**Mobile disinfection robot for hospital rooms: mist and UV-C**

**Who needs it and why**
- Hygiene contractors who own the robots, run them in client hospitals and pay for every repair.
- Staff now spray by hand. The robot must treat a room alone and leave nobody exposed.

**What it must do**
- Release 3 L/h of disinfectant as dry mist, droplets under 10 microns. Carry at least 14 L.
- Light surfaces to both sides with UV-C, using the 8 W T5 tubes (288 mm, G5 caps) that the contractors stock.
- Release mist about 1,400 mm above the floor, and vary that height by at least 250 mm.
- Run 3 hours per charge at 24 V and 320 W.
- Travel at 1 m/s and stop within 0.5 m, also when power fails.
- Let staff push it by hand with a flat battery; stand a 100 N push.

**Limits**
- At most 550 x 550 mm in plan and 1,250 mm high when travelling.
- At most 65 kg empty, so that two people can load it into a van.

**Where it works**
- Wards at 10 to 30 °C, ramps of 1 in 12, floors uneven by up to 8 mm.
- Chlorine solution and hydrogen peroxide, inside and out.
- Existing docks: two sprung 24 V contacts, 76 and 121 mm above the floor, and an infrared beacon.

**Upkeep**
- One technician with hand tools replaces lamps, atomising parts, filters and battery on site.

**Volume, cost and making**
- 200 a year. Factory cost €9,000; dedicated tooling €150,000 in all.
- We are an equipment builder with machining, sheet metal, assembly and electronics. Regular suppliers cover castings, forgings, mouldings, extrusions, formed and printed plastics, rubber, springs, glass, coatings and circuit boards.

The designer's answer:

**What the brief asks of the structure**

- Liquid: a full tank puts about 160 N on its floor.
- Mass: the parts add up to 55 kg empty, by volume and density. I size wheels and brakes for that and for 55 + 16 = 71 kg full.
- Ramp: 71 kg on 1 in 12 needs 697 / 12 = 58 N of thrust.
- Push: 100 N on a grip about 830 mm up is the worst tipping case on so small a base.

**Standing and driving on a small base**

1. **Two driven wheels amidships, four casters.** This turns on the spot. Two wheels and one caster would leave nothing behind the axle to stop a backward pull. The casters stand at ±90 mm, 185 ahead, and ±124 mm, 173 behind, as far out as they can swivel inside the belly pan.

2. **Sprung drive wheels.** Six rigid points would lift a driven wheel in a hollow. Each wheel hangs on a milled arm, 140 mm from its pivot, that swings 4° each way: 140 x tan 4° = 9.8 mm. The spring's 79 N at 150 mm and the 34 N weight of arm and wheel press each tyre down with 118 N. The pivot is only 54 mm high, so a thrust of 59 N changes that load by 59 x 54 / 140 = 23 N.

3. **Direct-drive hub motors.** The ramp needs 58 x 0.085 / 2 = 2.5 N m per wheel; the motor is rated at 5 and peaks at 12. At 112 rpm a 170 mm tyre runs 1 m/s. A geared motor could be smaller, but its gears resist pushing and wear at the owner's expense.

4. **Braking by the motors first.** A spring brake would hold a dead robot where staff want to move it. Relays short the motor windings whenever power drops: 0.8² x 11.8 / 0.7 = 10.8 N m per wheel at full speed, so tyre grip sets the limit. A release switch behind the door opens the shorts without power. The price is that an unpowered robot creeps on a ramp. Each wheel therefore needs a spring brake stronger than the ramp's 2.5 N m, freed by power when the robot drives, and by a lever on the grip only while that is held. A 0.5 m stop on the ramp takes 71 x 1² / (2 x 0.5) + 58 = 129 N, which lifts 129 x 54 / 140 = 50 N off the tyres and needs a friction of 129 / (2 x 118 - 50) = 0.69. A wet floor gives less, so the suspension springs must press harder; tyre grip there has to be tested. Harder springs take load off the casters, so their force has to be worked out together with the wider base.

5. **Weight low.** The chassis is 6 mm steel and the 8 kg battery lies on it. The caster blocks are steel as ballast: in aluminium they would be 1.0 kg lighter, and the robot would fall short of the 55 kg on which its stand against a push is reckoned. The three plates above are 6 mm aluminium, on 20 mm posts.

**Making 3 L/h of dry mist**

6. **Ultrasound.** An air nozzle for 3 L/h needs roughly 40 L/min at 3 bar, about 90 W ideal and two or three times that from a small, noisy compressor. Two bought ultrasonic atomisers give 1,500 mL/h each for 220 W together, with only a small blower.

7. **A small box inside the large tank.** Atomisers need a steady depth; a tank level falls all day. They hang 35 mm under the surface of a separate box, in a pocket of the tank. One pump head delivers 170 mL/min: 50 becomes mist and 120 returns through the second head, carrying heat away. I estimate 47 °C after an hour in a 30 °C room, begun with a full tank; the atomisers cut out at 50 °C.

8. **Materials that bear the liquid.** Tank and box are rotomoulded HDPE, lid and mist pipes PVC, atomiser stays 316 stainless, O-rings fluororubber.

**Raising mist and lamps**

9. **One closed neck.** Two slim columns would leave mist pipes and leads open between them. A 158 x 64 mm aluminium extrusion holds the pipes, leads and lamp recesses. Guards with quartz panes close the recesses flush with its flanks, so no finger is caught at the collar.

10. **Rails travel, carriages stand.** Two bought rails are screwed to the neck; four polymer carriages sit on a short aluminium tower. Fixed rods between the two upper plates would be 318 mm long; 300 of travel leaves 18 for their bearings, too little to hold the neck upright.

11. **Screw, not belt.** A belt drops the neck's 47 N when power fails. A two-start Tr12x4 screw, about 35 % efficient, locks itself. The lift needs (47 + 20 of seals) x 1.5 + 10 = 110 N, and about 140 N to start; the drive is rated at 150 N and limited to 200 N. That takes 200 x 0.004 / (2π x 0.35) = 0.36 N m of the gearmotor's 0.6. At 300 rpm the neck moves 20 mm/s. Two 608 bearings take the thrust. The nut floats 1.5 mm sideways, so the screw cannot bind the guides.

**Covers that 200 a year can pay for**

12. **Vacuum-formed ABS.** Injection moulds for six large shells, a pan and a deck would use up the tooling budget. Forming in hollow tools makes only the outside exact, so a jig holds that face while brackets are bonded inside. Holes of 7 mm round M4 screws let the screwed shells be set by 1.5 mm any way.

13. **The push passes the glue by.** Two 3 mm steel brackets lead the grip's screws into the top plate. With 100 N near the grip's end, 130 mm out, the bracket at 92 mm takes 100 x (130 + 92) / 184 = 121 N, and the section beside its 7 mm foot hole bears 121 x 43 / 19.5 mm³ = 267 MPa, against 235. The brackets must be 4 mm thick, which brings that down to 150 MPa.

**Power, cables and safety**

- The 24 V 55 Ah pack holds 1,320 Wh. Its 77 cells 21700 of 5 Ah stand in 11 rows of 7, which take 248 x 158 mm of its steel case. A pack of 40 Ah would last 960 / 320 = 3.0 h when new, with no reserve for ageing. Brass strips at 76 and 121 mm meet the dock.
- One trunk climbs from the base to the electronics; an energy chain carries the neck's leads. Motor cables run through the hollow axles.
- Three person detectors in one loop shut the lamps off and drop the mist relay and the pump relay, which feeds the blower, all without the microcontroller. With the lamps alone on the loop, the robot would go on misting whoever walks in. The side detectors see 150° each and the third looks forward, so (360 - 2 x 150) / 2 = 30° behind the robot stay unseen. No lamp shines there, but mist drifts there: the loop needs a fourth detector, at the back of the head.
- The gas sensor on the air intake has one cell for peroxide and one for chlorine; a peroxide cell alone could call a room clear that still holds chlorine.
- A door switch bars lift, pump and mist.

**How the pieces are made**

- Formed and routed ABS: shells, pan, deck. Corners are round and the walls have draft.
- Rotomoulded: tank, box, head shell; cores are drafted.
- Injection moulded: waist bands, screen housing, mist chamber and cap, where thin walls and fits repay a mould.
- Powder-printed PA12: collar, grip, air intake and small curved trim, with no tools.
- Laser-cut and bent sheet: plates, brackets, bulkheads, with one inside radius per thickness.
- Sawn bar and tube: posts, spacers, mist pipes. Turned or milled: hubs, axles, arms, crosshead, bearing blocks.
- Bought: motors, casters, rails, screw, atomisers, pump, blower, battery, sensors, lamps.

**Order of assembly**

1. Build the hub motors on their arms; bolt them, the casters and the posts to the chassis.
2. Fit straps, driver, springs and floor plate; then tray, tank and box.
3. Lower the lift plate with lid, screw and motor.
4. Add pump, blower, electronics, top plate and tower; lower the neck into its carriages.
5. Slide in the battery, then fit the covers from the bottom up, and the door and head.

**Service.** With the door off and the neck up, one pulls the air hose, two hose couplings and four plugs, and undoes two thumb screws. The lid then slides up 185 mm and hangs there with both atomisers clear of the box. Each lamp lies behind a guard with two screws. Two screws in the collar free the deck, which slides up the neck with its screen; the air filter then pinches out of its cup.

**Check against the brief**

| Target | Verdict |
|---|---|
| 3 L/h, under 10 microns | 2 x 1.5 L/h by rating; rate and droplets at the outlets to be tested |
| 14 L | Met by estimate, 15.8 L; to be measured |
| UV-C to both sides, T5 tubes | Met with the neck up, one each side |
| Mist at about 1,400 mm, 250 mm of travel | Met: 1,398 and 300 mm |
| 3 h at 320 W | Met by estimate: aged to 80 %, the pack gives 1,320 x 0.8 / 320 = 3.3 h, which leaves 96 / 3 = 32 W for spring brakes and cooler; to be tested |
| 1 m/s | Met: 112 rpm takes 0.8 x 11.8 = 9.4 V of the 24, which leaves enough for the ramp's torque |
| Stop within 0.5 m, also without power | On the level I estimate 0.4 m full; to be tested. Missed on a 1 in 12 ramp without power: it creeps on at about 0.2 m/s |
| Pushed with a flat battery | Met, by the release switch; once there are spring brakes, their lever must be held too |
| 100 N push | Missed: against a sill I estimate 102 N at 55 kg empty, too close to rely on; it needs the wider base and the thicker grip brackets; to be tested |
| 550 x 550 mm, 1,250 mm high | Met: 480 x 490 over the charging socket, 1,098 mm; with the wider base 530 x 540 |
| 65 kg empty | Met by estimate, 55 kg; to be weighed |
| Ramp 1 in 12 | Torque met; wet grip to be tested |
| 8 mm unevenness | The wheels reach 9.8 mm; grip in a hollow, where the spring presses less, to be tested. A square 8 mm edge is doubtful: with a full tank, and 79 N shifted from casters to tyres by the thrust, the front casters carry (697 - 236 - 79) / 2 = 191 N and need 191 x 18.3 / 17 = 206 N of thrust, a friction of 206 / (236 + 79) = 0.65. Larger casters have to be worked out with the springs |
| 10 to 30 °C | Missed in a warm room, where the atomisers may cut out in jobs of over an hour: the return hose needs a cooler, to be sized for 3 h at 30 °C; the rest to be tested |
| Nobody exposed | Missed without a lock on the room's door and a fourth detector: the detector loop stops lamps and mist, but doesn't see somebody straight behind the robot, and what is in the air stays there. A lock that opens from inside must stay shut until the air is clear; how it fits the clients' doors and hears from the robot has to be worked out. Detectors and gas sensor to be tested |
| Chlorine and peroxide | Wetted materials chosen for it; to be tested over time, as must the paint outside. Chlorine attacks the acetal carriages, to which the neck's rails bring mist: they need another plastic |
| Dock | Contact heights met, with an infrared receiver between them for the beacon; docking to be tested |
| Upkeep by one technician | Possible throughout, but the battery is slow: door, rear plate, rear skirt, a bracket and a bulkhead come off |
| €9,000 and €150,000 | Not costed: quotes for parts and tools must be added up before release; formed covers, printed trim, laser-cut frame and bought rails serve it |

Without a sill, casters begin to lift at about 66 N forward or 39 N sideways on the grip when empty. The plan limit would allow a base some 60 mm wider, which would ease that but not cure it. A base 50 mm wider is needed, which leaves 10 mm for the spread of the shells, with casters and wheels 25 mm further out: against a sill it stands 102 + 540 x 25 / 830 = 118 N. The sideways push, with the neck up, has to be worked out.

The model that follows doesn't have the spring brakes and their lever, the stronger springs, the wider base, the larger casters, the 4 mm grip brackets, the carriages in another plastic, the cooler, the fourth detector or the lock on the room's door. These hold up its release.

design.py (build123d, millimetres) builds the pieces and their assembly, and ends with product, the parts list, where each made piece names the folder of its shop programs. Its other words: bodies: what moves as one, the first standing still; joins: how the copies of a body hold; joints: a tree, each at 0 in the pose drawn; holds_by: the pair that keeps a setting, or hand, or load; stops: copies that meet at the end of a range; couples: gears, screws, belts and cables; rolls: how it runs on the floor; springs: their two ends; cables: drawn only; order: each copy with the way it comes from, and how far; show: about six seconds of the product at work; along: threaded on before the wire is fixed; yearly: how many are made in a year; spec: the ratings, loads, sizes and flows of such a product; drives: what moves each axis; unit: two parts of one bought reducer or screw. Part 1 of 5:

FILE: design.py
"""Hospital disinfection robot: a two-wheeled base, a tank with ultrasonic atomisers, and a lifting neck with UV tubes and a six-hole mist head."""

import math
from functools import cache

from build123d import *


# Skin: sections are superellipses (half width, depth, fullness); the front is -Y
WALL = 3  # formed ABS
SEAM, STRIP_GAP = 2, 0.25  # between formed shells, whose edges stray by 0.75 each; between the printed strips
BOND = 0.1  # glue line
LEAN = 1.5  # draft of the halves at their parting
BASE_HALF, BASE_FULL = 240, 2.9
PAN_Z, PAN_HALF, PAN_EDGE, SKIRT_Z = 35, 232, 8, 90
RING_Z, FLARE_Z, RING_W = 220, 230, 14
FLARE, TAPER, TAPER_Z, TAPER_RUN = 45, 4, 600, 190  # the flare dies away by 1/e in FLARE; the shoulders draw in by TAPER in TAPER_RUN
BODY_HALF, BODY_DEPTH, BODY_FULL = 179, {-1: 194, 1: 181}, {-1: 2.3, 1: 2.7}
BAND_LOW, BAND_HIGH = 580, 586  # edges of the waist band at the sides
BAND_LOW_TILT, BAND_HIGH_TILT = {-1: 21, 1: 18}, {-1: 16.5, 1: 26.5}
BAND_LIP, LIP_T, BAND_SUNK, BAND_SPAN = 8, 2.3, 0.5, {-1: (470, 630), 1: (545, 705)}
MOULDED, DRAFT = 2.5, 1.5  # wall and draft of injection mouldings
ROOT_R = MOULDED / 2  # their inside corners
BEND_R = ROOT_R + MOULDED  # outside, where their wall bends
RIM_Z, RIM_TILT = 835, 12  # the body's top edge
DECK_R, DECK_ARC = 62, 65  # the top deck's shoulder
DECK_H = DECK_R * (1 - math.cos(math.radians(DECK_ARC)))
OVERLAY = 1.6  # black panels on the shells
# Only a shell's outside is exact, so a jig holds it by that face, and its brackets and cleats slide up to the wall and are bonded there with a gap-filling methacrylate
RIB_T, RIB_IN, SKIRT_RIB_W, DOOR_RIB_W = 5, 7, 35, 6  # the ribs stand off the wall
CLEAT_T, CLEAT_W, CLEAT_FOOT, CLEAT_LEG = 1.5, 18, 16, 20
SKIRT_CLEATS, DOOR_CLEATS = (7, 28, 66, 114, 152, 173), (12, 53, 110, 168)  # bearings
EAR_T, EAR_W, EAR_FOOT, EAR_LEG, EAR_IN, SHOULDER_LEAN = 2, 24, 22, 26, 14, 3.3  # the brackets of the screwed shells
EAR_ANGLES = {-1: (188, 240, 300, 352), 1: (8, 30, 150, 172)}
FLOAT_HOLE, WASHER = 7, (12, 4.3, 1.6)  # each shell is set by 1.5 any way under its DIN 7349 washers
SHELL_PAD_Z, SHELL_PAD, SHELL_PAD_WRAP = {-1: 585, 1: 665}, (16, 18), 4  # foam that hugs the posts steadies the upper shells' hems

# Things on the skin
SONAR_X, SONAR_Z, SONAR_PITCH, SONAR_HOLE = (-206, -136, -45, 45, 136, 206), 162, 18, 10.5
BEZEL_Z, BEZEL_LOW_W, BEZEL_TOP_W = 48, 198, 174
SCAN_Z, SCAN_W, SCAN_H, SCAN_CUTTER, SCAN_PANE_T = 68, 148, 10, 63, 1.5
STRIP_LIGHT = (322, 420)
STRIP_W, EYE_Z, EYE_W, EYE_H, EYE_T = 19, 490, 68, 18, 3
CHEST_W, CHEST_Z = 116, 629
STOP_Z, STOP_HOLE, STOP_BOSS = 760, 22.3, 32  # 22.3: IEC 60947-5-1 panel hole
STATUS_Z, STATUS_W, STATUS_H = 667, 20, 42
KEY_Y, KEY_Z, LOCK_HOLE = 66, 728, 19.2
LOCK_Z, DOOR_HOLE = 564, 16.2
DOOR_PIN_D, DOOR_PIN_WALL, DOOR_PIN_L, FORK_Z, FORK_T, FORK_BARB = 8, 1.5, 33, (233, 239), 3.5, 0.8  # the catches at the hems of the door and the lower front shell
DOOR_GUIDES, GUIDE_D, DOOR_SWITCH_X = [(-165, 18), (165, 18)], 5, 37
MAGNET_D, MAGNET_T, MAGNET_X, MAGNET_UP = 6, 3, DOOR_SWITCH_X + 7, 3.5  # the door's magnet turns a pole to one end of the reed, which is blind at its middle
GRIP_ROWS = [(0, 25, 822, 850), (45, 27, 820, 850), (83, 30, 808, 850), (112, 30, 788, 850), (127, 18, 788, 847), (134, 5, 802, 836)]  # x, stand-out, bottom, top
GRIP_TIP, GRIP_TIP_H, GRIP_TIP_R = 1.5, 66, 22  # the tips are cut back square to the shell, so that they end in a land
GRIP_SCREW_X, GRIP_SCREW_Z, GRIP_BRACKET_W, GRIP_FOOT, GRIP_IN, GRIP_LEAN = 92, 830, 20, 30, 16, 5
PLATE_W, PLATE_Z, PLATE_Y = 162, (63, 188), 243  # rear plate
PLATE_SCREWS, BOSS_HOLE, PLATE_SUNK = [(x, z) for z in (73, 178) for x in (-69, 69)], 12, 3
CONTACT_Z, CONTACT_W, CONTACT_H, CONTACT_T = (76, 121), 92, 10, 2
SOCKET_Z, DOCK_EYE_Z, DOCK_EYE_X, PLATE_BACK = 156, 99, 11, 238
HATCH_X, HATCH_Z, HATCH_SCREW, HATCH_GAP = (-205, -140), (124, 186), (-180, 170), 0.6
HATCH_FRAME, HATCH_WAY = (2, -15, 108, 76, 15), (-3, -25, 70, 34, 6)  # middle, size and corner, seen along the screw

# Frame
CHASSIS_Z, CHASSIS_T, CHASSIS_W, CHASSIS_R = 90, 6, 430, 125  # of steel, which keeps the centre of mass low
FLOOR_Z, FLOOR_T, FLOOR_W, FLOOR_R = 195, 6, 436, 130  # the tank's floor plate
LIFT_Z, TOP_Z, PLATE_T, LIFT_IN, TOP_IN = 457, 781, 6, 7, 10
CHASSIS_TOP, FLOOR_TOP, LIFT_TOP, TOP_TOP = CHASSIS_Z + CHASSIS_T, FLOOR_Z + FLOOR_T, LIFT_Z + PLATE_T, TOP_Z + PLATE_T
POST_D = 20
BASE_POSTS = [(x, y) for y in (-88, 74) for x in (-113, 113)]
MID_POSTS = [(-112, -122), (112, -122), (-151, 78), (151, 78)]
TOP_POSTS = [(-134, -92), (134, -92), (-126, 112), (126, 112)]
SKIRT_SCREWS = [(-208, 45), (-70, 205), (70, 205), (208, 45)]
PAN_SPACERS = [(x, y) for y in (-112, 112) for x in (-188, 188)]
SPACER_D, SPACER_WALL, HEAVY_T, LIGHT_T = 10, 2, 3, 2  # the pan's spacers; sheet of the small brackets
TRUNK, FLOOR_WAY, LIGHT_WAY, WHEEL_WAYS = (70, 151), (116, 173), (-98, -177), [(-108, -114), (108, -114)]
SMALL_WAY, LARGE_WAY, WHEEL_WAY, TRUNK_WAY, SPILL_LIP = 14, 18, 22, 24, 8  # each passes its lead's plug; under the filler the grommets have a lip against spills

# Wheels and suspension
WHEEL_D, TYRE_W, RIM_D, ROTOR_D, GAP_D = 170, 40, 138, 120, 106
AXLE_Z = WHEEL_D / 2
ARM_X, ARM_T, ARM_H, ARM_TOP, ARM_TAIL, ARM_LUG, SWING = 139.5, 22.8, 24, 137, 72, 18, 4
ARM_WAY = (120, 68, 8)  # the chassis is open round each arm, and round its motor's cable up to the bump stop
PIVOT_Y, PIVOT_Z, PIVOT_D, PIVOT_L, PIVOT_SUNK = -140, 54, 10, 25, 10  # low and far ahead of the tyre, so that the motor's torque hardly works the spring
PIVOT_POST, POST_SCREWS, POST_THREAD = (25, 60), [(0, -10), (0, 10)], 16
POST_DOWELS, DOWEL_D, DOWEL_L, DOWEL_DEPTH = [(0, -23), (0, 23)], 6, 16, 12
PIVOT_X = ARM_X + PIVOT_L / 2 + PIVOT_POST[0] / 2
HUB_X = ARM_X + ARM_T / 2  # the hub's sizes run outward from here
HUB_IN, HUB_FLOOR, HUB_BOSS, AXLE_END, AXLE_D, AXLE_SEAT = 9, 43, 46, -33, 17, 22
AXLE_THREAD, AXLE_BORE = (16, 1.5, 1.6 - ARM_T), 10  # diameter, pitch, end
END_ROOM, PILOT_L = 0.4, 16  # the outboard bearing floats on the axle, whose nose enters it before the magnets reach the stator
AXLE_COLLAR, STATOR_Z, WHEEL_CABLE = 25, 31, 7  # the stator is pressed up to the collar; its cable has three cores of 1.5 mm2 and nine for signals
LEAD_WAY_D, LEAD_WAY_Z, LEAD_WAY_L = 8.5, 13.5, 12  # the slanted hole for the motor's cable, and where it meets the axle's bore
SPOT_D, SPOT_DEPTH = 10, 11  # the spot face on which its drill starts
SPRING_Y, SPRING_D, SPRING_WIRE, SPRING_COILS, SPRING_FREE, SEAT_T = 10, 25, 2.5, 8, 70, 3
SPRING_L = FLOOR_Z - ARM_TOP - 2 * SEAT_T
STOP_Y = 58
KEY_W, KEY_L, KEY_AT, KEYWAY_DEPTH = 6, 10, 36.5, 3.5  # DIN 6885 key of the stator
CASTERS = [(s * x, y) for x, y in ((90, -185), (124, 173)) for s in (-1, 1)]  # as far out as they can swivel inside the pan
CASTER_D, CASTER_W, CASTER_H, CASTER_PLATE, CASTER_T, CASTER_TRAIL = 50, 18, 70, 50, 4, 12
CASTER_HOLES, CASTER_WELL = [(x, y) for x in (-19, 19) for y in (-19, 19)], 75

# Battery bay
BATTERY, SLIDE_T, PAD_T, PAD_SQUEEZE, BATTERY_PADS = (184, 256, 94), 2, 6, 1, [(-45, 20), (45, 20)]
STRAP_Y, STRAP_T, STRAP_SCREW_X, STRAP_PLAY = 48, 1.5, 108, 1  # the pack slides out rearward under its straps, once rear plate, rear skirt, upper charge bracket and rear bulkhead are off
BULKHEAD_T, BULKHEAD_W, BULKHEAD_SCREWS, KEY_HOLE = 2, 164, {-1: [(-25, 15), (25, 15)], 1: [(-15, 72), (15, 72)]}, 12  # the rear ones lie behind the tank, under holes in the floor plate
DRIVER, DRIVER_Z, DRIVER_TABS = (128, 76, 30), 52, [(x, y) for x in (-71, 71) for y in (-28, 28)]
POWER_BOARD, POWER_AT, CONTACTOR, CONTACTOR_AT = (100, 70), (-22, 52), (36, 46, 40), (134, 116)
SCANNER_Y, SCANNER_EARS, SCANNER_HOLES = -186, [(-39, 0), (39, 0)], [(x, y) for x in (-21.5, 21.5) for y in (-21.5, 21.5)]
CHARGE_Y, CHARGE_SCREWS = 220, [(-35, 205), (35, 205)]
SPEAKER, SPEAKER_AT, SPEAKER_WAY = (44, 44, 20), (0, 168), (96, 140)  # under the chassis
RELAY, RELAYS = (36, 46, 30), [(-136, -160), (136, -160)]  # the wheels' brake relays
RELEASE, RELEASE_AT, RELEASE_HOLE = (32, 32, 54), (151, 146), 16.2  # the switch that frees the wheels; its knob is behind the door

# Tank and mist unit
MAT_T, TRAY_T, TRAY_H, TRAY_GAP, TRAY_DRAFT = 4, 2, 18, 3, 3.5
SUMP_R, SUMP_DEPTH, OVERFLOW, OVERFLOW_D, OVERFLOW_WALL = 16, 10, (-125, 110), 12, 1  # what the tray catches leaves by a pipe through the belly pan
BAY, BAY_R = (-14, 172), 14  # where the tray takes the spill hose
TANK_Z, TANK_TOP, TANK_WALL, TANK_EDGE = FLOOR_TOP + MAT_T + TRAY_T, LIFT_Z - 8, 3.5, 8
TANK_HALF, TANK_Y, TANK_R = 170, (-182, 172), (152, 128)
BOX_W, BOX_D, BOX_R, BOX_H, BOX_Y, BOX_WALL = 212, 112, 42, 169, 4, 3  # the box at its floor
BOX_DRAFT, POCKET_DRAFT, POCKET_GAP, BOX_SCRAP = 2, 3, 3, 10  # the box is moulded shut and higher, and routed to its height
LID, LID_T, GASKET_T, GASKET_W, SQUEEZE = (232, 132, 50), 12, 12, 13, 4  # the lid lies flush in an opening of the lift plate
LID_Z = LIFT_TOP - LID_T
LID_THREAD, LID_DRILLED = 8.2, 9.3  # the lid's blind threads keep a wall between their steel screws and the mist
BOX_Z = LID_Z - GASKET_T + SQUEEZE - BOX_H
CHIMNEYS, CHIMNEY_D = [(-62, BOX_Y), (62, BOX_Y)], 30  # they carry the floor of the box's pocket
LUG_X, LUG, LUG_SCREWS, LUG_CLAMP = 119, (38, 26), [(-13, -7), (-13, 7)], 9  # two lugs and thumb screws hold the lid
LID_LIFT, HANGER_D = 185, 10  # for service the same screws hold it up under two hangers
HANGER_Z = LIFT_TOP + HEAVY_T + LID_LIFT
FILLER, FILLER_D, FILLER_BORE, FILLER_TOP = (-76, 122), 60, 46, 506  # thread S60 x 6
SPILL_R, SPILL_HOLE, SPILL_T, SPILL_Z, SPILL_CORNER = 38.5, 68, 2, (472, 490), 8  # the well round the filler
SPILL_FEET, SPOUT, SPOUT_D, SPOUT_L, SPILL_HOSE = [(-104, 91.5), (-34, 91.5), (-34, 126)], (-33, 146), 8, 10, 10
FILLER_HOLE, LEVEL_HOLE, DIP_HOLE, DRAIN_HOLE, TRAY_HOLE, TUBE_THREAD = 52, 28, 14, 18, 22, 10
GROMMET_T, GROMMET_WALL, GROMMET_NOSE = 1.5, 2, 2.5
VALVE_TURN, VALVE_Y, VALVE_Z, VALVE_THREAD, VALVE_SCREWS = 42, 58, 140, 14, [(-14, 43), (14, 43)]  # from the drain toward the hatch
DRAIN_SHANK, DRAIN_L = 12, 29
DRAIN, LEVEL, DIPS = (-108, 126), (68, -122), [(-76, -110), (-63, -138)]
TANK_PADS, TANK_PAD_T = [(-146, -20), (146, -20), (0, -150), (78, 104)], 12  # foam, squeezed by a third
ATOMISER_X, ATOMISER_D, ATOMISER_H, STAY_D, STAY_L = 50, 99, 27, 10, 140
AIR_IN, BOX_LEVEL, BOX_BARBS, BOX_INLETS = (-56, -26), (62, -12), [(26, -44), (48, -40)], [(76, -30), (90, -10)]  # the energy chain hangs between the air inlet and the others
COUPLING_H, COUPLING_TAIL, COUPLING_TURN = 24, 16, 30  # self-sealing hose couplings
INLET_HOLE, INLET_H, PLUG_IN, PLUG_AXIS, PLUG_TAIL, SWITCH_HEAD = 12.2, 12, 8, 12, 20, 10  # connectors M12 x 1 to IEC 61076-2-101; those of atomisers and blower are B-coded, so that none fits the 5 V level switch
AIR_WAY, DUCT_SEAT = (32, 18, 4), 2
FILLING_L, EMPTYING_L = 118, LIFT_TOP - BOX_Z - BOX_WALL - 3  # the level switch is as long as the filling tube
BLOWER_HOLES = [(AIR_IN[0], AIR_IN[1] + y) for y in (-22, 22)]
BLOWER_D, BLOWER_EYE, FLAP_D, FLAP_T, FLAP_STUD = 94, (-4, 16, 58), 55, 0.5, 4
INTAKE, HOSE_BORE, HOSE_WALL, HOSE_LAP = (-86, -26), 32, 2, 15  # the blower breathes through a hose from a filter in the deck, under the screen
HOOD_T, HOOD_BACK, HOOD_X, HOOD_Z = 1.6, 5, (-104, -44), (569, 592)
FILTER_D, FILTER_T, FILTER_V, CUP_WALL, CUP_PROUD, INTAKE_GASKET = 50, 8, -25, 2, 2, (68, 6, 2)  # the gasket's diameter, thickness and squeeze
PUMP, PUMP_HOLES, PUMP_BARB, PUMP_BARB_Z, PUMP_TAIL = (-6, -120), [(-40, -120), (28, -120)], 10, 40, 31
DUCT_X, DUCT_Y, DUCT_D, DUCT_WALL, DUCT_TOP = 30, 42, 25, 1.5, 830
SLEEVE_D, SLEEVE_WALL, SLEEVE_Z, SLEEVE_CHAMFER = 32, 3, 768, 1
SEAL_GROOVE = (DUCT_D + 3.5, 5, 2.7)  # diameter, start and width, for an O-ring 25 x 2 that slides with 12 % of squeeze; ring and fixed duct get PFPE grease, which bears the disinfectant

# Neck and lift
NECK_W, NECK_D, NECK_Y, NECK_Z, HEAD_Z, NECK_WALL = 158, 64, 40, 778, 1305, 2.5
NECK_OPEN, COVER_W, COVER_T = 96, 105, 1.5
RAIL_PAD, LAMP_PAD = 6, 4.5  # the neck's wall under their screws
NECK_PORTS, PORT_DEPTH, LEAD_HOLE = [(x, y) for x in (-70, 70) for y in (-25, 25)], 16, 6.5
RECESS_X, RECESS_W, LAMP_Z, LAMP_L, LAMP_OUT, REFLECTOR_T = 57, 36, 1102, 288, 9, 0.5  # T5 tube with G5 caps
HOLDER_SCREW, HOLDER_LEAD = LAMP_L / 2 + 22, LAMP_L / 2 + 12
GUARD_W, GUARD_T, GUARD_Z, GUARD_SCREW = 50, 4, (912, HEAD_Z - 0.5), LAMP_L / 2 + 35  # flush over each lamp recess
PANE, PANE_LAP, SEAL_WEB, SEAL_LIP, PANE_ROOM = (LAMP_L, 40, 2), 2, 1, 0.5, 0.5  # the pane's silicone edging, and the room round that; from -20 to 70 C the guard moves 0.3 at each end
REBATE, LIP_SQUEEZE = PANE[2] + 2 * SEAL_LIP, 0.15
DETECTOR_Z, DETECTOR_D, DETECTOR_L = 1294, 10, 14  # over each lamp
FLANK_LEADS = [(u, 0) for u in (-HOLDER_LEAD, HOLDER_LEAD, DETECTOR_Z - LAMP_Z)]
RAIL_X, RAIL_W, RAIL_H, RAIL_BASE = 53, 26, 9.5, 3.2
RAIL_SCREWS = [813 + 54 * k for k in range(9)]
RAIL_Y = NECK_Y + NECK_D / 2
COVER_Y = NECK_Y - NECK_D / 2 + 2.15  # the face of the neck's cover
STROKE = 300
CARRIAGE_Z, CARRIAGE_PITCH = (810, 888), 20
TOWER_Y, TOWER_W, TOWER_H, TOWER_FOOT, TOWER_T = RAIL_Y + RAIL_H + 1, 130, 123, 75, 8
TOWER_SCREWS, TOWER_BORE = [(x, y) for x in (-48, 48) for y in (104, 144)], 24
CROSS_T, CROSS_W, BUFFER_X = 12, 194, 89
CROSS_Z = NECK_Z - CROSS_T
SCREW_Y, SCREW_D, LEAD, SCREW_TOP = 122, 12, 4, 805
BALL_CIRCLE, BALL_D = 15, 4  # in the screw's 608 bearings
HOUSING_D, HOUSING_L, MOTOR_PLATE_T, WELL_D, WELL_Z = 52, 59, 3, 54, 306
WELL_DRAFT, WELL_TURN = 2, 102  # the motor's well is open to the tank's back, so nothing stands in it
COUPLING_SCREWS, KEY_WAY, MOTOR_WAY = (-33, -46), 8, (-33, 151)
DAM_D, DAM_WALL, DAM_H = 18, 1.5, 6  # a collar round the screw keeps liquid off its bearings
NUT_D, NUT_FLANGE, NUT_FLOAT, KEEPER_D = 20, (26, 36, 3.5), 1.5, 46  # the nut floats sideways under its keeper, so the screw can't bind the guides
LOW_LIMIT, HIGH_LIMIT, LIMIT_H, LIMIT_HOLES = (31, 104), (105, NECK_Y), 11, [(0, -9), (0, 9)]
CHAIN_Z, CHAIN_OUT, CHAIN_HOLES, CHAIN_END_L, COVER_WAY_Z = (712, 846), 9, [(-15.5, 0), (15.5, 0)], 20, 867  # the energy chain's ends, on the panel and on the neck
COLLAR_TOP, COLLAR_W, COLLAR_Y, COLLAR_WALL = 916, 166, (3, 98), 2.5
COLLAR_SCREWS = [(x, TOWER_Y + TOWER_T / 2) for x in (-20, 20)]  # into the guide tower

# Head
HEAD_R, HEAD_FOOT_R, HEAD_BAND, HEAD_TOP, CAP_R = 107, 88, (39, 57), 79, 86  # heights from the head's underside
POD_ROWS = [(-112, 45, 46, 22, 1.35), (-104, 52, 51, 22, 1.15), (-80, 63, 52, 23, 1), (-33, 80, 48, 25, 1)]  # y from the neck's middle, half width, half height, height of the middle, wall across the row
POD_BACK = 60
WINDOW_Z, WINDOW_D, WINDOW_FLAT, WINDOW_T, WELL_DEPTH, PERSON_DROP = 24, 72, 30, 2, 26, 22
TRIM_T, TRIM_END = 0.5, 1  # the band round the back of the head
TRIM_BREAK = 0.25  # its cut edges are brushed round
OUTLETS, OUTLET_R, OUTLET_D, NOZZLE_TOP = 6, 58, 16, 12
CHAMBER_R, CHAMBER_Z, FLANGE_T, GATE_FLAT, HEAD_POST_D = 76, 46, 2, 85, 14
SPIGOT_R, GLAND_Z = CHAMBER_R - 2.5, (-6.7, -2.5)  # for the cap's O-ring 146 x 3

# Screen
SCREEN_W, SCREEN_H, SCREEN_T, SCREEN_TILT, SCREEN_TOP = 256, 164, 15, 21, (-7, 913)
PICTURE, DISPLAY, BEZEL_T = (222, 130), (238, 148, 6), 2
FOOT, CABLE_WAY, FOOT_V, FOOT_SCREWS = (96, 80), (30, 24, 8), -72, [(x, y) for x in (-36, 36) for y in (-24, 24)]  # on the deck
DISPLAY_SCREWS, DISPLAY_BACK, NUT_PLATE_T = [(x, y) for x in (-105, 105) for y in (-60, 60)], -BEZEL_T - BOND - DISPLAY[2], 4
BRACKET_X, BRACKET_W, BRACKET_Y = FOOT_SCREWS[-1][0], 26, -12
DECK_STUDS, STUD_HOLE = [(-BRACKET_X, BRACKET_Y), (BRACKET_X, BRACKET_Y)], 10

# Electronics panel; places on it are (x, z)
PANEL_Y, PANEL_W, PANEL_T, PANEL_SCREWS, PANEL_FEET = -68, 220, 2, [(-88, -84), (88, -84)], [(-68, -84), (68, -84)]
CONTROL_BOARD, CONTROL_AT, STANDOFF_H = (150, 90), (0, 694), 8
COMPUTER, COMPUTER_AT = (104, 84, 34), (-50, 590)
BOOSTER, BOOSTER_AT = (74, 74, 32), (56, 590)
BALLAST, BALLAST_AT = (30, 84, 20), [(-93, 701), (-48, 701)]
CAMERA, CAMERA_Y, CAMERA_TILT, CAMERA_BACK_HOLES, CAMERA_SCREWS = (58, 14, 20), -189.5, 15, [(-15, 0), (15, 0)], [(-16, -149), (16, -149)]  # close behind its window, and tilted to see the floor
DOOR_Y, DOOR_SCREWS = 166, [(-10, 153), (10, 153)]
GAS, GAS_Y, GAS_Z, GAS_CELL = (26, 48, 22), -50, 816, 11  # on the intake, whose air it samples; its two cells stand 11 either side of the middle
PANEL_WAYS, DISPLAY_WAY, GAS_WAY, HEAD_WAY, ANTENNA_AT = [(-71, 758)], (0, -105), (-104, -108), (0, -14), (-128, -40)

# Where the plugs stand on the two boards, from the board's middle
POWER_PLUGS = {"battery": (30, 20), "drive": (-31, 20), "upper": (-31, 6), "contacts": (-40, -8), "socket": (-40, -18), "signals": (-23, -28),
               "coil": (1, -28), "dock": (13, -28), "ring": (25, -28), "CAN": (42, -16), "sonar": (42, -3), "brakes": (34, -16)}
CONTROL_PLUGS = {"computer": (-42, -34), "pump": (-20, -34), "tank level": (16, -34), "converter": (47, -34), "supply": (66, -22), "signals": (67, 2), "speaker": (67, 24),
                 "low limit": (54, -12), "high limit": (56, 35), "lift": (36, 35), "status": (14, 35), "stop": (-16, 35), "person": (-32, 35), "lamp 2": (-45, 35), "lamp 1": (-57, 35),
                 "key": (-67, 24), "gas": (-67, 10), "box level": (-67, -5), "blower": (-67, -20), "door": (34, -8)}

# Metric threads: pitch and clearance hole
PITCH = {2.5: 0.45, 3: 0.5, 4: 0.7, 5: 0.8, 6: 1, 8: 1.25}
CLEAR = {2.5: 2.9, 3: 3.4, 4: 4.5, 5: 5.5, 6: 6.6, 8: 9}
CLINCH = {3: 4.2, 4: 5.4, 6: 8.7}  # holes for self-clinching nuts and standoffs
SIDES = (-1, 1)
UP = (Align.CENTER, Align.CENTER, Align.MIN)
DOWN = (Align.CENTER, Align.CENTER, Align.MAX)


def circle_of(count, across, start=0):
    return [(across / 2 * math.cos(math.radians(start + 360 * k / count)), across / 2 * math.sin(math.radians(start + 360 * k / count))) for k in range(count)]


def moved_by(points, x, y):
    return [(x + u, y + v) for u, v in points]


def corners(size, inset):
    return [(i * (size[0] / 2 - inset), j * (size[1] / 2 - inset)) for i in SIDES for j in SIDES]


def ears(size):
    """The two fixing holes of a boxed unit, in the tabs above and below it."""
    return [(0, j * (size[1] / 2 + 5)) for j in SIDES]


HOUSING_SCREWS, MOTOR_PLATE_SCREWS, MOTOR_SCREWS = circle_of(4, 42, 45), circle_of(3, 44, 30), circle_of(4, 24, 45)
NUT_SCREWS, CAP_SCREWS, HUB_SCREWS = [(x, y) for x in (-18.5, 18.5) for y in (-6, 6)], circle_of(3, 47, 90), circle_of(6, (RIM_D + ROTOR_D) / 2, 30)
DRIVER_HOLES = moved_by(DRIVER_TABS, 0, DRIVER_Z)
CONTACTOR_HOLES, GAS_HOLES, SPEAKER_HOLES = ([(x + v, y) for _, v in ears(size)] for size, (x, y) in ((CONTACTOR, CONTACTOR_AT), (GAS, (INTAKE[0], GAS_Z)), (SPEAKER, SPEAKER_AT)))
INTAKE_SCREWS, GRILLE = moved_by(circle_of(2, 50), *INTAKE), moved_by([(0, 0), *circle_of(6, 18), *circle_of(12, 36)], *SPEAKER_AT)
OUTLET_AT = circle_of(OUTLETS, 2 * OUTLET_R, 30)
DUCTS = [(s * DUCT_X, DUCT_Y) for s in SIDES]
STAYS = [(s * ATOMISER_X, BOX_Y) for s in SIDES]
LID_SCREWS, LID_CLAMPS = ([(s * (LUG_X + u), BOX_Y + v) for s in SIDES for u, v in points] for points in (LUG_SCREWS, [(LUG_CLAMP, 0)]))
DOOR_PINS = SKIRT_SCREWS[1:3]
HEM_PINS = {side: [(x, side * y) for x, y in DOOR_PINS] for side in SIDES}


# ---------------------------------------------------------------- features used by many pieces
def level(z):
    return Plane.XY.offset(z)


def facing(y, way):
    """An upright face at y that looks along way x Y; places on it are given as (x, z) through upright()."""
    return Plane((0, y, 0), x_dir=(-way, 0, 0), z_dir=(0, way, 0))


def upright(points, way):
    return [(-way * x, z) for x, z in points]


def holes(face, points, d, depth):
    add([Solid.make_cylinder(d / 2, depth, Plane(face.from_local_coords((u, v, -depth)), z_dir=face.z_dir)) for u, v in points], mode=Mode.SUBTRACT)


def bosses(face, points, d, height):
    add([Solid.make_cylinder(d / 2, height, Plane(face.from_local_coords((u, v, 0)), z_dir=face.z_dir)) for u, v in points])


def tapped(face, points, d, depth):
    """Blind threads, drilled three pitches deeper."""
    holes(face, points, d, depth)
    holes(face, points, d - PITCH[d], depth + 3 * PITCH[d])


def countersinks(face, points, d):
    add([Solid.make_cone(1.125 * d, d / 2, 0.625 * d, Plane(face.from_local_coords((u, v, 0)), z_dir=-face.z_dir)) for u, v in points], mode=Mode.SUBTRACT)


def turned(profile):
    """Revolves a closed outline of (r, z) about Z; a third number rounds that corner."""
    with BuildSketch(Plane.XZ) as section:
        Polygon(*(corner[:2] for corner in profile), align=None)
        for r, z, radius in (corner for corner in profile if len(corner) == 3):
            fillet(section.vertices().sort_by_distance((r, z, 0))[0], radius)
    revolve(section.sketch, Axis.Z)


def rims(part, points, reach):
    """The closed edges round those places in plan, from the lowest up."""
    near = lambda e: any(all(math.dist(tuple(e @ t)[:2], p) < reach for t in (0, 0.25, 0.5, 0.75)) for p in points)
    return part.edges().filter_by(lambda e: e.is_closed and near(e)).sort_by(Axis.Z)


def folded(path, thickness, width):
    """Sheet bent at right angles along a centre line of (y, z), with an inside radius of one thickness."""
    with BuildSketch(Plane.YZ) as section:
        with BuildLine():
            FilletPolyline(*path, radius=1.5 * thickness)
        trace(line_width=thickness)
    extrude(Sketch(section.sketch.faces()[0].fuse(*section.sketch.faces()[1:]).clean().faces()), width / 2, dir=(1, 0, 0), both=True)


def block(x, y, z):
    return Solid.make_box(x[1] - x[0], y[1] - y[0], z[1] - z[0], Plane((x[0], y[0], z[0])))


def through(sketch, side):
    """An outline of (x, z) drawn out through the front or the rear half."""
    return Solid.extrude((Plane.XZ * sketch).face(), (0, 300 * side, 0))


def window(x, z, width, height, radius):
    with BuildSketch() as outline:
        with Locations((x, z)):
            RectangleRounded(width, height, radius)
    return outline.sketch


# ---------------------------------------------------------------- the skin
def skirt_size(z, side):
    return BASE_HALF, BASE_HALF, BASE_FULL


def pan_size(z, side):
    half = PAN_HALF + (BASE_HALF - PAN_HALF) * (z - PAN_Z) / (SKIRT_Z - PAN_Z)
    return half, half, BASE_FULL


def body_size(z, side):
    flare, taper = math.exp((FLARE_Z - z) / FLARE), TAPER * max((z - TAPER_Z) / TAPER_RUN, 0) ** 3
    half, depth, full = (waist + (base - waist) * flare for waist, base in zip((BODY_HALF, BODY_DEPTH[side], BODY_FULL[side]), skirt_size(z, side)))
    return half - taper, depth - taper, full


def on_skin(size, z, angle, side=0):
    """The point at that height and bearing. side: the half whose surface is meant, carried on past the parting."""
    c, s = math.cos(math.radians(angle)), math.sin(math.radians(angle))
    side = side or (1 if s > 0 else -1)
    half, depth, full = size(z, side)
    r = (abs(c / half) ** full + abs(s / depth) ** full) ** (-1 / full)
    return Vector(r * c * (1 - side * r * s * math.tan(math.radians(LEAN)) / half), r * s, z)


def skin_normal(size, z, angle, side=0):
    along = on_skin(size, z, angle + 0.05, side) - on_skin(size, z, angle - 0.05, side)
    return along.cross(on_skin(size, z + 0.1, angle, side) - on_skin(size, z - 0.1, angle, side)).normalized()


def inside_skin(size, z, angle, inset, side=0):
    """The point at height z that lies inset under the skin."""
    start = z
    for _ in range(4):
        start = z + inset * skin_normal(size, start, angle, side).Z
    point = on_skin(size, start, angle, side) - skin_normal(size, start, angle, side) * inset
    return Vector(point.X, point.Y, z)


def loop(points):
    return Wire([Edge.make_spline(points, periodic=True, parameters=list(range(len(points) + 1)))])


def section(size, z, inset=0, side=0):
    return loop([inside_skin(size, z, 7.5 * k - 90 * (side or -1), inset, side) for k in range(48)])


@cache
def skin(size, z0, z1, inset=0, side=0):
    count = max(round((z1 - z0) / (14 if z0 < 400 else 40)), 4) if size is body_size else 1
    return Solid.make_loft([section(size, z0 + (z1 - z0) * k / count, inset, side) for k in range(count + 1)])


def layer(size, z0, z1, outer, inner, side):
    return skin(size, z0, z1, outer, side).cut(skin(size, z0 - 1, z1 + 1, inner, side))


def seat(size, z, side, x=None, y=None):
    """The tangent plane of the skin at height z and that x, or on the -X flank at that y."""
    low, high = (90, 180) if x is None else (0, 180 * side)
    for _ in range(40):
        angle = (low + high) / 2
        point = on_skin(size, z, angle, side)
        low, high = (angle, high) if (point.Y > y if x is None else point.X > x) else (low, angle)
    normal = skin_normal(size, z, angle, side)
    return Plane(point, x_dir=Vector(0, 0, 1).cross(normal), z_dir=normal)


def slope(z, tilt):
    return Plane((0, 0, z), x_dir=(1, 0, 0), z_dir=(0, -math.sin(math.radians(tilt)), math.cos(math.radians(tilt))))


def beyond(plane, way, gap=0):
    return block((-600, 600), (-600, 600), sorted((way * gap, way * 700))).moved(plane.location)


def other_half(side):
    return block((-400, 400), sorted((side * SEAM / 2, -side * 400)), (-100, 1000))


RIM = slope(RIM_Z, RIM_TILT)
RIM_CUT = RIM_Z - SEAM / math.cos(math.radians(RIM_TILT))  # the upper shells end a seam under the deck
SCREEN = Plane(Pos(0, *SCREEN_TOP) * Rot(SCREEN_TILT, 0, 0) * Pos(0, -SCREEN_H / 2, 0))
SONAR_SEATS = [seat(skirt_size, SONAR_Z, -1, x=x) for x in SONAR_X]
KEY_SEAT = seat(body_size, KEY_Z, 1, y=KEY_Y)
HATCH_SEAT = seat(skirt_size, HATCH_SCREW[1], 1, x=HATCH_SCREW[0])
GRIP_SEATS = [seat(body_size, GRIP_SCREW_Z, 1, x=s * GRIP_SCREW_X) for s in SIDES]
STOP_Y_FACE = math.floor(on_skin(body_size, STOP_Z - STOP_BOSS / 2, 270).Y - OVERLAY - 0.5)
STATUS_Y = round(on_skin(body_size, STATUS_Z, 270).Y - OVERLAY - 0.5, 1)
EYE_Y = round(on_skin(body_size, EYE_Z, 270).Y - OVERLAY + 0.3, 1)
LOCK_Y = on_skin(body_size, LOCK_Z, 90).Y


def at_wall(size, z, angle, width, touch=0, lean=0):
    """The place of a bracket that stands at height z with its y outward; its leg, which leans in, meets the inside of the wall touch higher."""
    half = math.degrees(width / 2 / math.hypot(*tuple(on_skin(size, z, angle))[:2]))
    a, b = (inside_skin(size, z + touch, angle + s * half, WALL + BOND / 2) for s in SIDES)
    return Plane((a + b) / 2, x_dir=a - b, z_dir=(0, 0, 1)).location * Pos(0, touch * math.tan(math.radians(lean)), -touch)


def foot_screws(places, inward):
    return [(round(p.X), round(p.Y)) for p in ((place * Pos(0, -inward)).position for place in places)]


CLEATS = [at_wall(skirt_size, FLOOR_TOP + RIB_T, side * angle, CLEAT_W) for side in SIDES for angle in SKIRT_CLEATS] + [at_wall(body_size, LIFT_TOP + RIB_T, angle, CLEAT_W) for angle in DOOR_CLEATS]
LOWER_EARS = [at_wall(body_size, LIFT_TOP, angle, EAR_W, EAR_LEG / 2) for angle in EAR_ANGLES[-1]]
UPPER_EARS = [at_wall(body_size, TOP_TOP, angle, EAR_W, -EAR_LEG / 2, SHOULDER_LEAN) for side in SIDES for angle in EAR_ANGLES[side]]
GRIP_BACKS = [face.offset(-WALL - 0.55) for face in GRIP_SEATS]  # where a flat bracket lies in the curved wall
GRIP_RISE = GRIP_BACKS[0].origin.Z - TOP_TOP
GRIP_EARS = [Plane(face.origin, x_dir=-face.x_dir, z_dir=(0, 0, 1)).location * Pos(0, GRIP_RISE * math.tan(math.radians(GRIP_LEAN)), -GRIP_RISE) for face in GRIP_BACKS]
LOWER_SCREWS, UPPER_SCREWS, GRIP_FEET = foot_screws(LOWER_EARS, EAR_IN), foot_screws(UPPER_EARS, EAR_IN), foot_screws(GRIP_EARS, GRIP_IN)


def rim_point(angle, inset):
    """A point of the top edge in the edge's own plane, moved inward."""
    def at(a):
        z = RIM_Z
        for _ in range(6):
            z = RIM_Z + on_skin(body_size, z, a).Y * math.tan(math.radians(RIM_TILT))
        return RIM.to_local_coords(on_skin(body_size, z, a))
    along = (at(angle + 4) - at(angle - 4)).normalized()
    return at(angle) + Vector(-along.Y, along.X, 0) * inset


@cache
def dome(inset, past=0):
    """The top deck's body in the plane of the rim; past: degrees by which its shoulder runs on under that plane."""
    rings = []
    for k in range(9):
        turn = math.radians((DECK_ARC + past) * (1 - k / 8) + 4 * k / 8)
        step = DECK_R * math.sin(math.radians(DECK_ARC)) - (DECK_R - inset) * math.sin(turn)
        rise = DECK_H - DECK_R + (DECK_R - inset) * math.cos(turn) if k < 8 else DECK_H - inset
        rings.append(loop([Vector(p.X, p.Y, rise) for p in (rim_point(90 + 10 * j, step) for j in range(36))]))
    return Solid.make_loft(rings)


@cache
def pan_body(inset, top=SKIRT_Z):
    """The belly pan: a leaning wall that rounds into the floor."""
    with BuildPart() as pan:
        add(skin(pan_size, PAN_Z + inset, top, inset))
        fillet(pan.edges().sort_by(Axis.Z)[0], PAN_EDGE - inset)
    return pan.part


# ---------------------------------------------------------------- formed shells
def pan_openings():
    with BuildSketch() as openings:
        with Locations(*CASTERS):
            Circle(CASTER_WELL / 2)
        with Locations(*[(s * (HUB_X + HUB_IN + TYRE_W / 2 - 1), 0) for s in SIDES]):
            RectangleRounded(TYRE_W + 18, WHEEL_D - 2, 10)
    return openings.sketch


def scan_slot():
    """The path of the disc cutter that opens the scanner's slot, seen from above."""
    return window(0, -PAN_HALF - 24, SCAN_W + 24, SCAN_CUTTER + 0.02, SCAN_CUTTER / 2)


def make_belly_pan():
    with BuildPart() as pan:
        add(pan_body(0))
        add(pan_body(WALL, SKIRT_Z + 1), mode=Mode.SUBTRACT)
        extrude(level(PAN_Z - 1) * pan_openings(), WALL + 4, mode=Mode.SUBTRACT)
        extrude(level(SCAN_Z - SCAN_H / 2) * scan_slot(), SCAN_H, mode=Mode.SUBTRACT)
        holes(level(PAN_Z + WALL + 1), PAN_SPACERS + GRILLE, CLEAR[5], WALL + 2)
        holes(level(PAN_Z + WALL + 1), [OVERFLOW], OVERFLOW_D + 4, WALL + 2)
        holes(facing(PLATE_Y, 1), upright(PLATE_SCREWS[:2] + [(0, CONTACT_Z[0])], 1), BOSS_HOLE, 25)
    return pan.part


def make_front_skirt():
    with BuildPart() as skirt:
        add(layer(skirt_size, SKIRT_Z + SEAM, RING_Z - BOND, 0, WALL, -1))
        add(other_half(-1), mode=Mode.SUBTRACT)
        for face in SONAR_SEATS:
            holes(face.offset(2), [(0, s * SONAR_PITCH / 2) for s in SIDES], SONAR_HOLE, WALL + 4)
    return skirt.part


def hatch_outline(grow=0):
    return window(sum(HATCH_X) / 2, sum(HATCH_Z) / 2, HATCH_X[1] - HATCH_X[0] + 2 * grow, HATCH_Z[1] - HATCH_Z[0] + 2 * grow, 8 + grow)


def rear_skirt_windows():
    return [hatch_outline(), window(0, SKIRT_Z + 35, 104, 100, 8)]


def make_rear_skirt():
    with BuildPart() as skirt:
        add(layer(skirt_size, SKIRT_Z + SEAM, FLARE_Z - BOND, 0, WALL, 1))
        add([other_half(1), *(through(w, 1) for w in rear_skirt_windows())], mode=Mode.SUBTRACT)
        holes(facing(PLATE_Y, 1), upright(PLATE_SCREWS[2:], 1), BOSS_HOLE, 25)
    return skirt.part


def lower_shell(side):
    with BuildPart() as shell:
        add(layer(body_size, FLARE_Z + SEAM, 650, 0, WALL, side))
        add([other_half(side), beyond(slope(BAND_LOW, BAND_LOW_TILT[side]), 1)], mode=Mode.SUBTRACT)
    return shell.part


def lower_front_windows():
    return [window(0, EYE_Z, EYE_W, EYE_H, EYE_H / 2 - 1), window(0, sum(STRIP_LIGHT) / 2, 11, STRIP_LIGHT[1] - STRIP_LIGHT[0] - 16, 5)]


def make_lower_front_shell():
    with BuildPart() as shell:
        add(lower_shell(-1))
        add([through(w, -1) for w in lower_front_windows()], mode=Mode.SUBTRACT)
    return shell.part


def make_rear_door():
    with BuildPart() as door:
        add(lower_shell(1))
        holes(facing(LOCK_Y + 2, 1), [(0, LOCK_Z)], DOOR_HOLE, 8)
    return door.part


def upper_shell(side):
    with BuildPart() as shell:
        add(layer(body_size, 520, 880, 0, WALL, side))
        add([other_half(side), beyond(slope(BAND_HIGH, BAND_HIGH_TILT[side]), -1), beyond(slope(RIM_CUT, RIM_TILT), 1)], mode=Mode.SUBTRACT)
    return shell.part


def upper_front_windows():
    return [window(0, STOP_Z, STOP_BOSS + 2, STOP_BOSS + 2, STOP_BOSS / 2), window(0, STATUS_Z, STATUS_W + 10, STATUS_H + 10, 6)]


def make_upper_front_shell():
    with BuildPart() as shell:
        add(upper_shell(-1))
        add([through(w, -1) for w in upper_front_windows()], mode=Mode.SUBTRACT)
    return shell.part


def make_upper_rear_shell():
    with BuildPart() as shell:
        add(upper_shell(1))
        holes(KEY_SEAT.offset(2), [(0, 0)], LOCK_HOLE, 8)
        for face in GRIP_SEATS:
            holes(face.offset(2), [(0, 0)], CLEAR[4], 8)
    return shell.part


def deck_openings():
    middle = (sum(COLLAR_Y) / 2) / math.cos(math.radians(RIM_TILT)) + (DECK_H - WALL / 2) * math.tan(math.radians(RIM_TILT))
    with BuildSketch() as intake:
        with Locations((INTAKE[0], FILTER_V)):
            Circle(FILTER_D / 2 + CUP_WALL + 2)
    return [window(0, middle, COLLAR_W - 2 * COLLAR_WALL, COLLAR_Y[1] - COLLAR_Y[0] - 2 * COLLAR_WALL + 2, 4), window(0, FOOT_V, *CABLE_WAY), intake.sketch]


def make_top_deck():
    with BuildPart() as deck:
        add(dome(0))
        add(dome(WALL, 1), mode=Mode.SUBTRACT)
        for opening in deck_openings():
            extrude(level(DECK_H - 10) * opening, 12, mode=Mode.SUBTRACT)
        holes(level(DECK_H + 1), moved_by(FOOT_SCREWS, 0, FOOT_V), CLEAR[4], WALL + 2)
    return deck.part


# ---------------------------------------------------------------- ribs, brackets and the light ring, bonded into the shells
def flat_ring(size, z, outer, inner, side):
    return Face(section(size, z, outer, side), [section(size, z, inner, side)]).moved(Pos(0, 0, -z))


def angle_path(thickness, foot, leg, lean=0):
    """Centre line of a bracket whose foot lies on z = 0 and whose leg, up or (if negative) down, has its back at y = 0."""
    slant = math.tan(math.radians(lean))
    heel = -thickness / 2 / math.cos(math.radians(lean))
    return [(-foot, thickness / 2), (heel - slant * thickness / 2, thickness / 2), (heel - slant * leg, leg)]


CLEAT_PATH, EAR_PATH = angle_path(CLEAT_T, CLEAT_FOOT, CLEAT_T - CLEAT_LEG), angle_path(EAR_T, EAR_FOOT, EAR_LEG)
SHOULDER_PATH, GRIP_PATH = angle_path(EAR_T, EAR_FOOT, EAR_T - EAR_LEG, SHOULDER_LEAN), angle_path(HEAVY_T, GRIP_FOOT, round(GRIP_RISE) + 9, GRIP_LEAN)


def make_rib_cleat():
    with BuildPart() as cleat:
        folded(CLEAT_PATH, CLEAT_T, CLEAT_W)
    return cleat.part


def ear(path):
    with BuildPart() as bracket:
        folded(path, EAR_T, EAR_W)
        holes(level(EAR_T), [(0, -EAR_IN)], FLOAT_HOLE, EAR_T)
    return bracket.part


def make_shell_bracket():
    return ear(EAR_PATH)


def make_shoulder_bracket():
    return ear(SHOULDER_PATH)


def make_grip_bracket():
    """It leads the push from a screw of the grip into the top plate, past every bond."""
    with BuildPart() as bracket:
        folded(GRIP_PATH, HEAVY_T, GRIP_BRACKET_W)
        holes(level(HEAVY_T), [(0, -GRIP_IN)], FLOAT_HOLE, HEAVY_T)
        holes(Plane(GRIP_EARS[0].inverse() * GRIP_BACKS[0].offset(1).location), [(0, 0)], CLEAR[5], HEAVY_T + 2)
    return bracket.part


def make_skirt_rib():
    with BuildPart() as rib:
        extrude(flat_ring(skirt_size, FLOOR_TOP, RIB_IN, RIB_IN + SKIRT_RIB_W, 1), RIB_T, dir=(0, 0, 1))
        add(block((-300, 300), (-300, 2), (-1, RIB_T + 1)), mode=Mode.SUBTRACT)
        holes(level(RIB_T), SKIRT_SCREWS, FLOAT_HOLE, RIB_T)
        with BuildSketch() as notches:  # it slides in round what stands on the floor plate
            for (x, y), width in ((FLOOR_WAY, TRUNK_WAY + 7), (RELEASE_AT, 30), *((at, 12) for at in CHARGE_SCREWS)):
                SlotCenterPoint((x, y - 20), (x, y), width)
        extrude(notches.sketch, RIB_T, mode=Mode.SUBTRACT)
    return rib.part

def make_door_rib():
    """Its two slots slide under the heads of the guides on the lift plate, and keep the door's side edges in line; a notch locates the magnet."""
    with BuildPart() as rib:
        extrude(flat_ring(body_size, LIFT_TOP + RIB_T, WALL + 2, RIB_IN + DOOR_RIB_W, 1), RIB_T, dir=(0, 0, 1))
        add(block((-300, 300), (-300, 2), (-1, RIB_T + 1)), mode=Mode.SUBTRACT)
        for place in CLEATS[-len(DOOR_CLEATS):]:
            across, at = (-CLEAT_W / 2 - 1, CLEAT_W / 2 + 1), Pos(0, 0, -LIFT_TOP) * place
            add(block(across, (-CLEAT_FOOT, -RIB_IN), (-RIB_T, 0)).moved(at))
            add(block(across, (WALL - RIB_IN, 1), (-RIB_T, 0)).moved(at), mode=Mode.SUBTRACT)
        holes(level(RIB_T), [TRUNK], TRUNK_WAY + 4, RIB_T)
        add(block([MAGNET_X + s * (MAGNET_D / 2 + BOND) for s in SIDES], (DOOR_Y - MAGNET_T, DOOR_Y + MAGNET_T), (0, RIB_T)), mode=Mode.SUBTRACT)
        for x, y in DOOR_GUIDES:
            with BuildSketch() as ear:
                with Locations((x, y)):
                    RectangleRounded(14, 22, 4)
            extrude(ear.sketch, RIB_T)
            with BuildSketch() as slot:
                with Locations((x, y - 10)):
                    SlotCenterToCenter(22, GUIDE_D + 0.6, rotation=90)
                with Locations((x, y - 13)):
                    Trapezoid(GUIDE_D + 5, 12, 78)
            extrude(slot.sketch, RIB_T, mode=Mode.SUBTRACT)
    return rib.part


def hem_foot(side):
    """Bonded inside a lower shell's hem; two forks snap over the pins on the floor plate, and pull off with 35 N."""
    r, height = DOOR_PIN_D / 2, FORK_Z[1] - FORK_Z[0]
    barb_x = r - FORK_BARB + FORK_T / 2
    barb_y = math.sqrt((r + FORK_T / 2) ** 2 - barb_x ** 2) + 0.1
    with BuildPart() as foot:
        for x, y in HEM_PINS[side]:
            add([block(sorted((x + s * (r + 0.2), x + s * (r + 0.2 + FORK_T))), sorted((y - side * (barb_y + 1), side * BASE_HALF)), FORK_Z) for s in SIDES])
            bosses(level(FORK_Z[0]), [(x + s * barb_x, y - side * barb_y) for s in SIDES], FORK_T, height)
        add(skin(body_size, FLARE_Z - 2, 330, WALL + 1, side), mode=Mode.INTERSECT)
        add(layer(body_size, FLARE_Z - 2, 330, WALL + BOND, WALL + 2.5, side) & through(window(0, FORK_Z[0] + 7, 2 * DOOR_PINS[1][0] + 24, 16, 3), side))
    return foot.part


def make_door_foot():
    return hem_foot(1)


def make_front_foot():
    return hem_foot(-1)


def make_door_pin():
    return ring(DOOR_PIN_D, DOOR_PIN_D - 2 * DOOR_PIN_WALL, 0, DOOR_PIN_L)


def make_door_guide():
    return turned_piece([(0, -PLATE_T), (2, -PLATE_T), (2, 0), (GUIDE_D / 2, 0), (GUIDE_D / 2, 6), (4.5, 6), (4.5, 10), (0, 10)])


def make_light_ring():
    with BuildPart() as ring:
        extrude(flat_ring(skirt_size, RING_Z, 0, RING_W, -1), FLARE_Z - RING_Z, dir=(0, 0, 1))
        add(other_half(-1), mode=Mode.SUBTRACT)
    return ring.part


def make_ring_leds():
    with BuildPart() as strip:
        extrude(flat_ring(skirt_size, RING_Z, RING_W + BOND, RING_W + 2, -1), 8, dir=(0, 0, 1))
        add(block((-300, 300), (-8, 300), (-1, 9)), mode=Mode.SUBTRACT)
    return strip.part


# ---------------------------------------------------------------- bands and panels on the skin
def band_edges(side):
    """The plane of the band's edge that has the lip, and that of its free edge."""
    return (slope(BAND_LOW, BAND_LOW_TILT[side]), slope(BAND_HIGH, BAND_HIGH_TILT[side]))[::side]


def band_gate(side):
    """Height of the small flat on the free edge, where the melt comes in."""
    z, tilt = (BAND_LOW, BAND_LOW_TILT[side]) if side < 0 else (BAND_HIGH, BAND_HIGH_TILT[side])
    return round(z + side * ((BODY_DEPTH[side] - WALL) * math.tan(math.radians(tilt)) + 0.3 - SEAM / math.cos(math.radians(tilt))), 1)


def waist_band(side):
    lipped, free = band_edges(side)
    with BuildPart(mode=Mode.PRIVATE) as face:
        add(layer(body_size, *BAND_SPAN[side], BAND_SUNK, WALL + 0.5, side))
        add([beyond(lipped, -side, -BOND), beyond(free, side, -SEAM), beyond(level(band_gate(side)), side)], mode=Mode.SUBTRACT)
    with BuildPart() as band:
        add(layer(body_size, *BAND_SPAN[side], WALL + BOND, WALL + LIP_T, side))  # the lip that is glued behind the shell
        add([beyond(lipped, -side, BAND_LIP), beyond(lipped, side, 3)], mode=Mode.SUBTRACT)
        add(face.part)
        add(other_half(side), mode=Mode.SUBTRACT)
    return band.part


def make_front_band():
    return waist_band(-1)


def make_rear_band():
    return waist_band(1)


def overlay(size, z0, z1, outline, side=-1):
    return layer(size, z0, z1, -OVERLAY, -BOND, side) & through(outline, side)


def make_chest_panel():
    with BuildSketch() as outline:
        with BuildLine():
            Polyline((-CHEST_W / 2, CHEST_Z + 26), (-CHEST_W / 2, 815), (CHEST_W / 2, 815), (CHEST_W / 2, CHEST_Z + 26))
            ThreePointArc((CHEST_W / 2, CHEST_Z + 26), (0, CHEST_Z), (-CHEST_W / 2, CHEST_Z + 26))
        make_face()
        fillet(outline.vertices().group_by(Axis.Y)[0], 24)
    with BuildPart() as panel:
        add(overlay(body_size, 620, 820, outline.sketch))
        add(beyond(RIM, 1, -BOND), mode=Mode.SUBTRACT)
        bosses(facing(STOP_Y_FACE, 1), [(0, STOP_Z)], STOP_BOSS, 6)
        holes(facing(STOP_Y_FACE, -1), [(0, STOP_Z)], STOP_HOLE, 6)
        add(through(window(0, STATUS_Z, STATUS_W + 2 * BOND, STATUS_H + 2 * BOND, 3), -1), mode=Mode.SUBTRACT)
    return panel.part


def make_chest_cap():
    with BuildPart() as cap:
        add(dome(-OVERLAY, 2))
        add(dome(-BOND, 4), mode=Mode.SUBTRACT)
        add(block((-CHEST_W / 2, CHEST_W / 2), (-220, -146), (0, 60)), mode=Mode.INTERSECT)
    return cap.part


def make_upper_strip():
    top = STRIP_LIGHT[1] + STRIP_GAP
    with BuildSketch() as outline:
        Polygon((-STRIP_W / 2, top), (STRIP_W / 2, top), (STRIP_W / 2 + 3, EYE_Z), (-STRIP_W / 2 - 3, EYE_Z), align=None)
        with Locations((0, EYE_Z)):
            RectangleRounded(EYE_W + 12, EYE_H + 13, 15)
            RectangleRounded(EYE_W - 6, EYE_H - 4, 6.5, mode=Mode.SUBTRACT)
    with BuildPart() as strip:
        add(overlay(body_size, 410, 515, outline.sketch))
    return strip.part


def make_eye_window():
    with BuildPart() as pane:
        extrude(window(0, 0, EYE_W - 6 - 2 * BOND, EYE_H - 4 - 2 * BOND, 6.5 - BOND), EYE_T)
    return pane.part


def make_strip_light():
    with BuildPart() as guide:
        add(overlay(body_size, 310, 430, window(0, sum(STRIP_LIGHT) / 2, STRIP_W, STRIP_LIGHT[1] - STRIP_LIGHT[0], 1)))
    return guide.part


def make_lower_strip():
    top, foot = STRIP_LIGHT[0] - STRIP_GAP, FLARE_Z + SEAM
    with BuildSketch() as outline:
        with BuildLine():
            Line((-STRIP_W / 2, top), (STRIP_W / 2, top))
            Line((-26, foot), (26, foot))
            for s in SIDES:
                ThreePointArc((s * STRIP_W / 2, top), (s * 13, 272), (s * 26, foot))
        make_face()
    with BuildPart() as strip:
        add(overlay(body_size, FLARE_Z - 2, 330, outline.sketch))
    return strip.part


def make_scanner_bezel():
    with BuildSketch() as outline:
        Polygon((-BEZEL_LOW_W / 2, BEZEL_Z), (BEZEL_LOW_W / 2, BEZEL_Z), (BEZEL_TOP_W / 2, SKIRT_Z - 1), (-BEZEL_TOP_W / 2, SKIRT_Z - 1), align=None)
        fillet(outline.vertices(), 4)
        add(window(0, SCAN_Z, SCAN_W, SCAN_H, 4), mode=Mode.SUBTRACT)
    with BuildPart() as bezel:
        add(overlay(pan_size, PAN_Z, SKIRT_Z + 5, outline.sketch))
    return bezel.part


def make_scanner_window():
    """Cast sheet that is clear at 905 nm. It leans with the pan's wall, which throws its own echo up, past the scanner."""
    with BuildPart() as pane:
        extrude(window(0, 0, SCAN_W - 2 * BOND, SCAN_H - 0.25, 4), SCAN_PANE_T)
    return pane.part


def grip_body(wall):
    rows = [(-x, *rest) for x, *rest in GRIP_ROWS[:0:-1]] + GRIP_ROWS
    rings = []
    for x, out, z0, z1 in rows[1:-1] if wall else rows:
        x -= math.copysign(wall, x) * (abs(x) > 120)
        y = seat(body_size, GRIP_SCREW_Z, 1, x=x).origin.Y - 8
        ring = [(math.copysign(abs(c) ** 0.75, c), math.copysign(abs(s) ** 0.75, s)) for c, s in circle_of(12, 2, 180)]
        rings.append(loop([Vector(x, y + (out + 8 - 1.3 * wall) * c, (z0 + z1) / 2 + ((z1 - z0) / 2 - wall) * s) for c, s in ring]))
    return Solid.make_loft(rings)


def grip_tip(side):
    """What is cut off that end of the grip."""
    x, _, z0, z1 = GRIP_ROWS[-1]
    wall, outward = seat(body_size, (z0 + z1) / 2, 1, x=side * x), Vector(side, 0, 0)
    face = Plane(wall.origin, x_dir=outward - wall.z_dir * wall.z_dir.dot(outward), z_dir=wall.z_dir)
    with BuildSketch(mode=Mode.PRIVATE) as scrap:
        Rectangle(2 * GRIP_TIP_R, 2 * GRIP_TIP_H)
        add(window(-GRIP_TIP - GRIP_TIP_H / 2, 0, GRIP_TIP_H, GRIP_TIP_H, GRIP_TIP_R), mode=Mode.SUBTRACT)
    return Solid.extrude((face.offset(-2 * WALL) * scrap.sketch).face(), wall.z_dir * 5 * WALL)


def make_push_grip():
    with BuildPart() as grip:
        add(grip_body(0))
        add(grip_body(WALL), mode=Mode.SUBTRACT)
        for face in GRIP_SEATS:
            add(Solid.make_cylinder(5.5, 40, face.offset(-2)) & grip_body(WALL / 2))
            holes(face.offset(14), [(0, 0)], 3.1, 18)
        add(skin(body_size, 760, 880, -BOND, 1), mode=Mode.SUBTRACT)
        add([grip_tip(s) for s in SIDES], mode=Mode.SUBTRACT)
    return grip.part
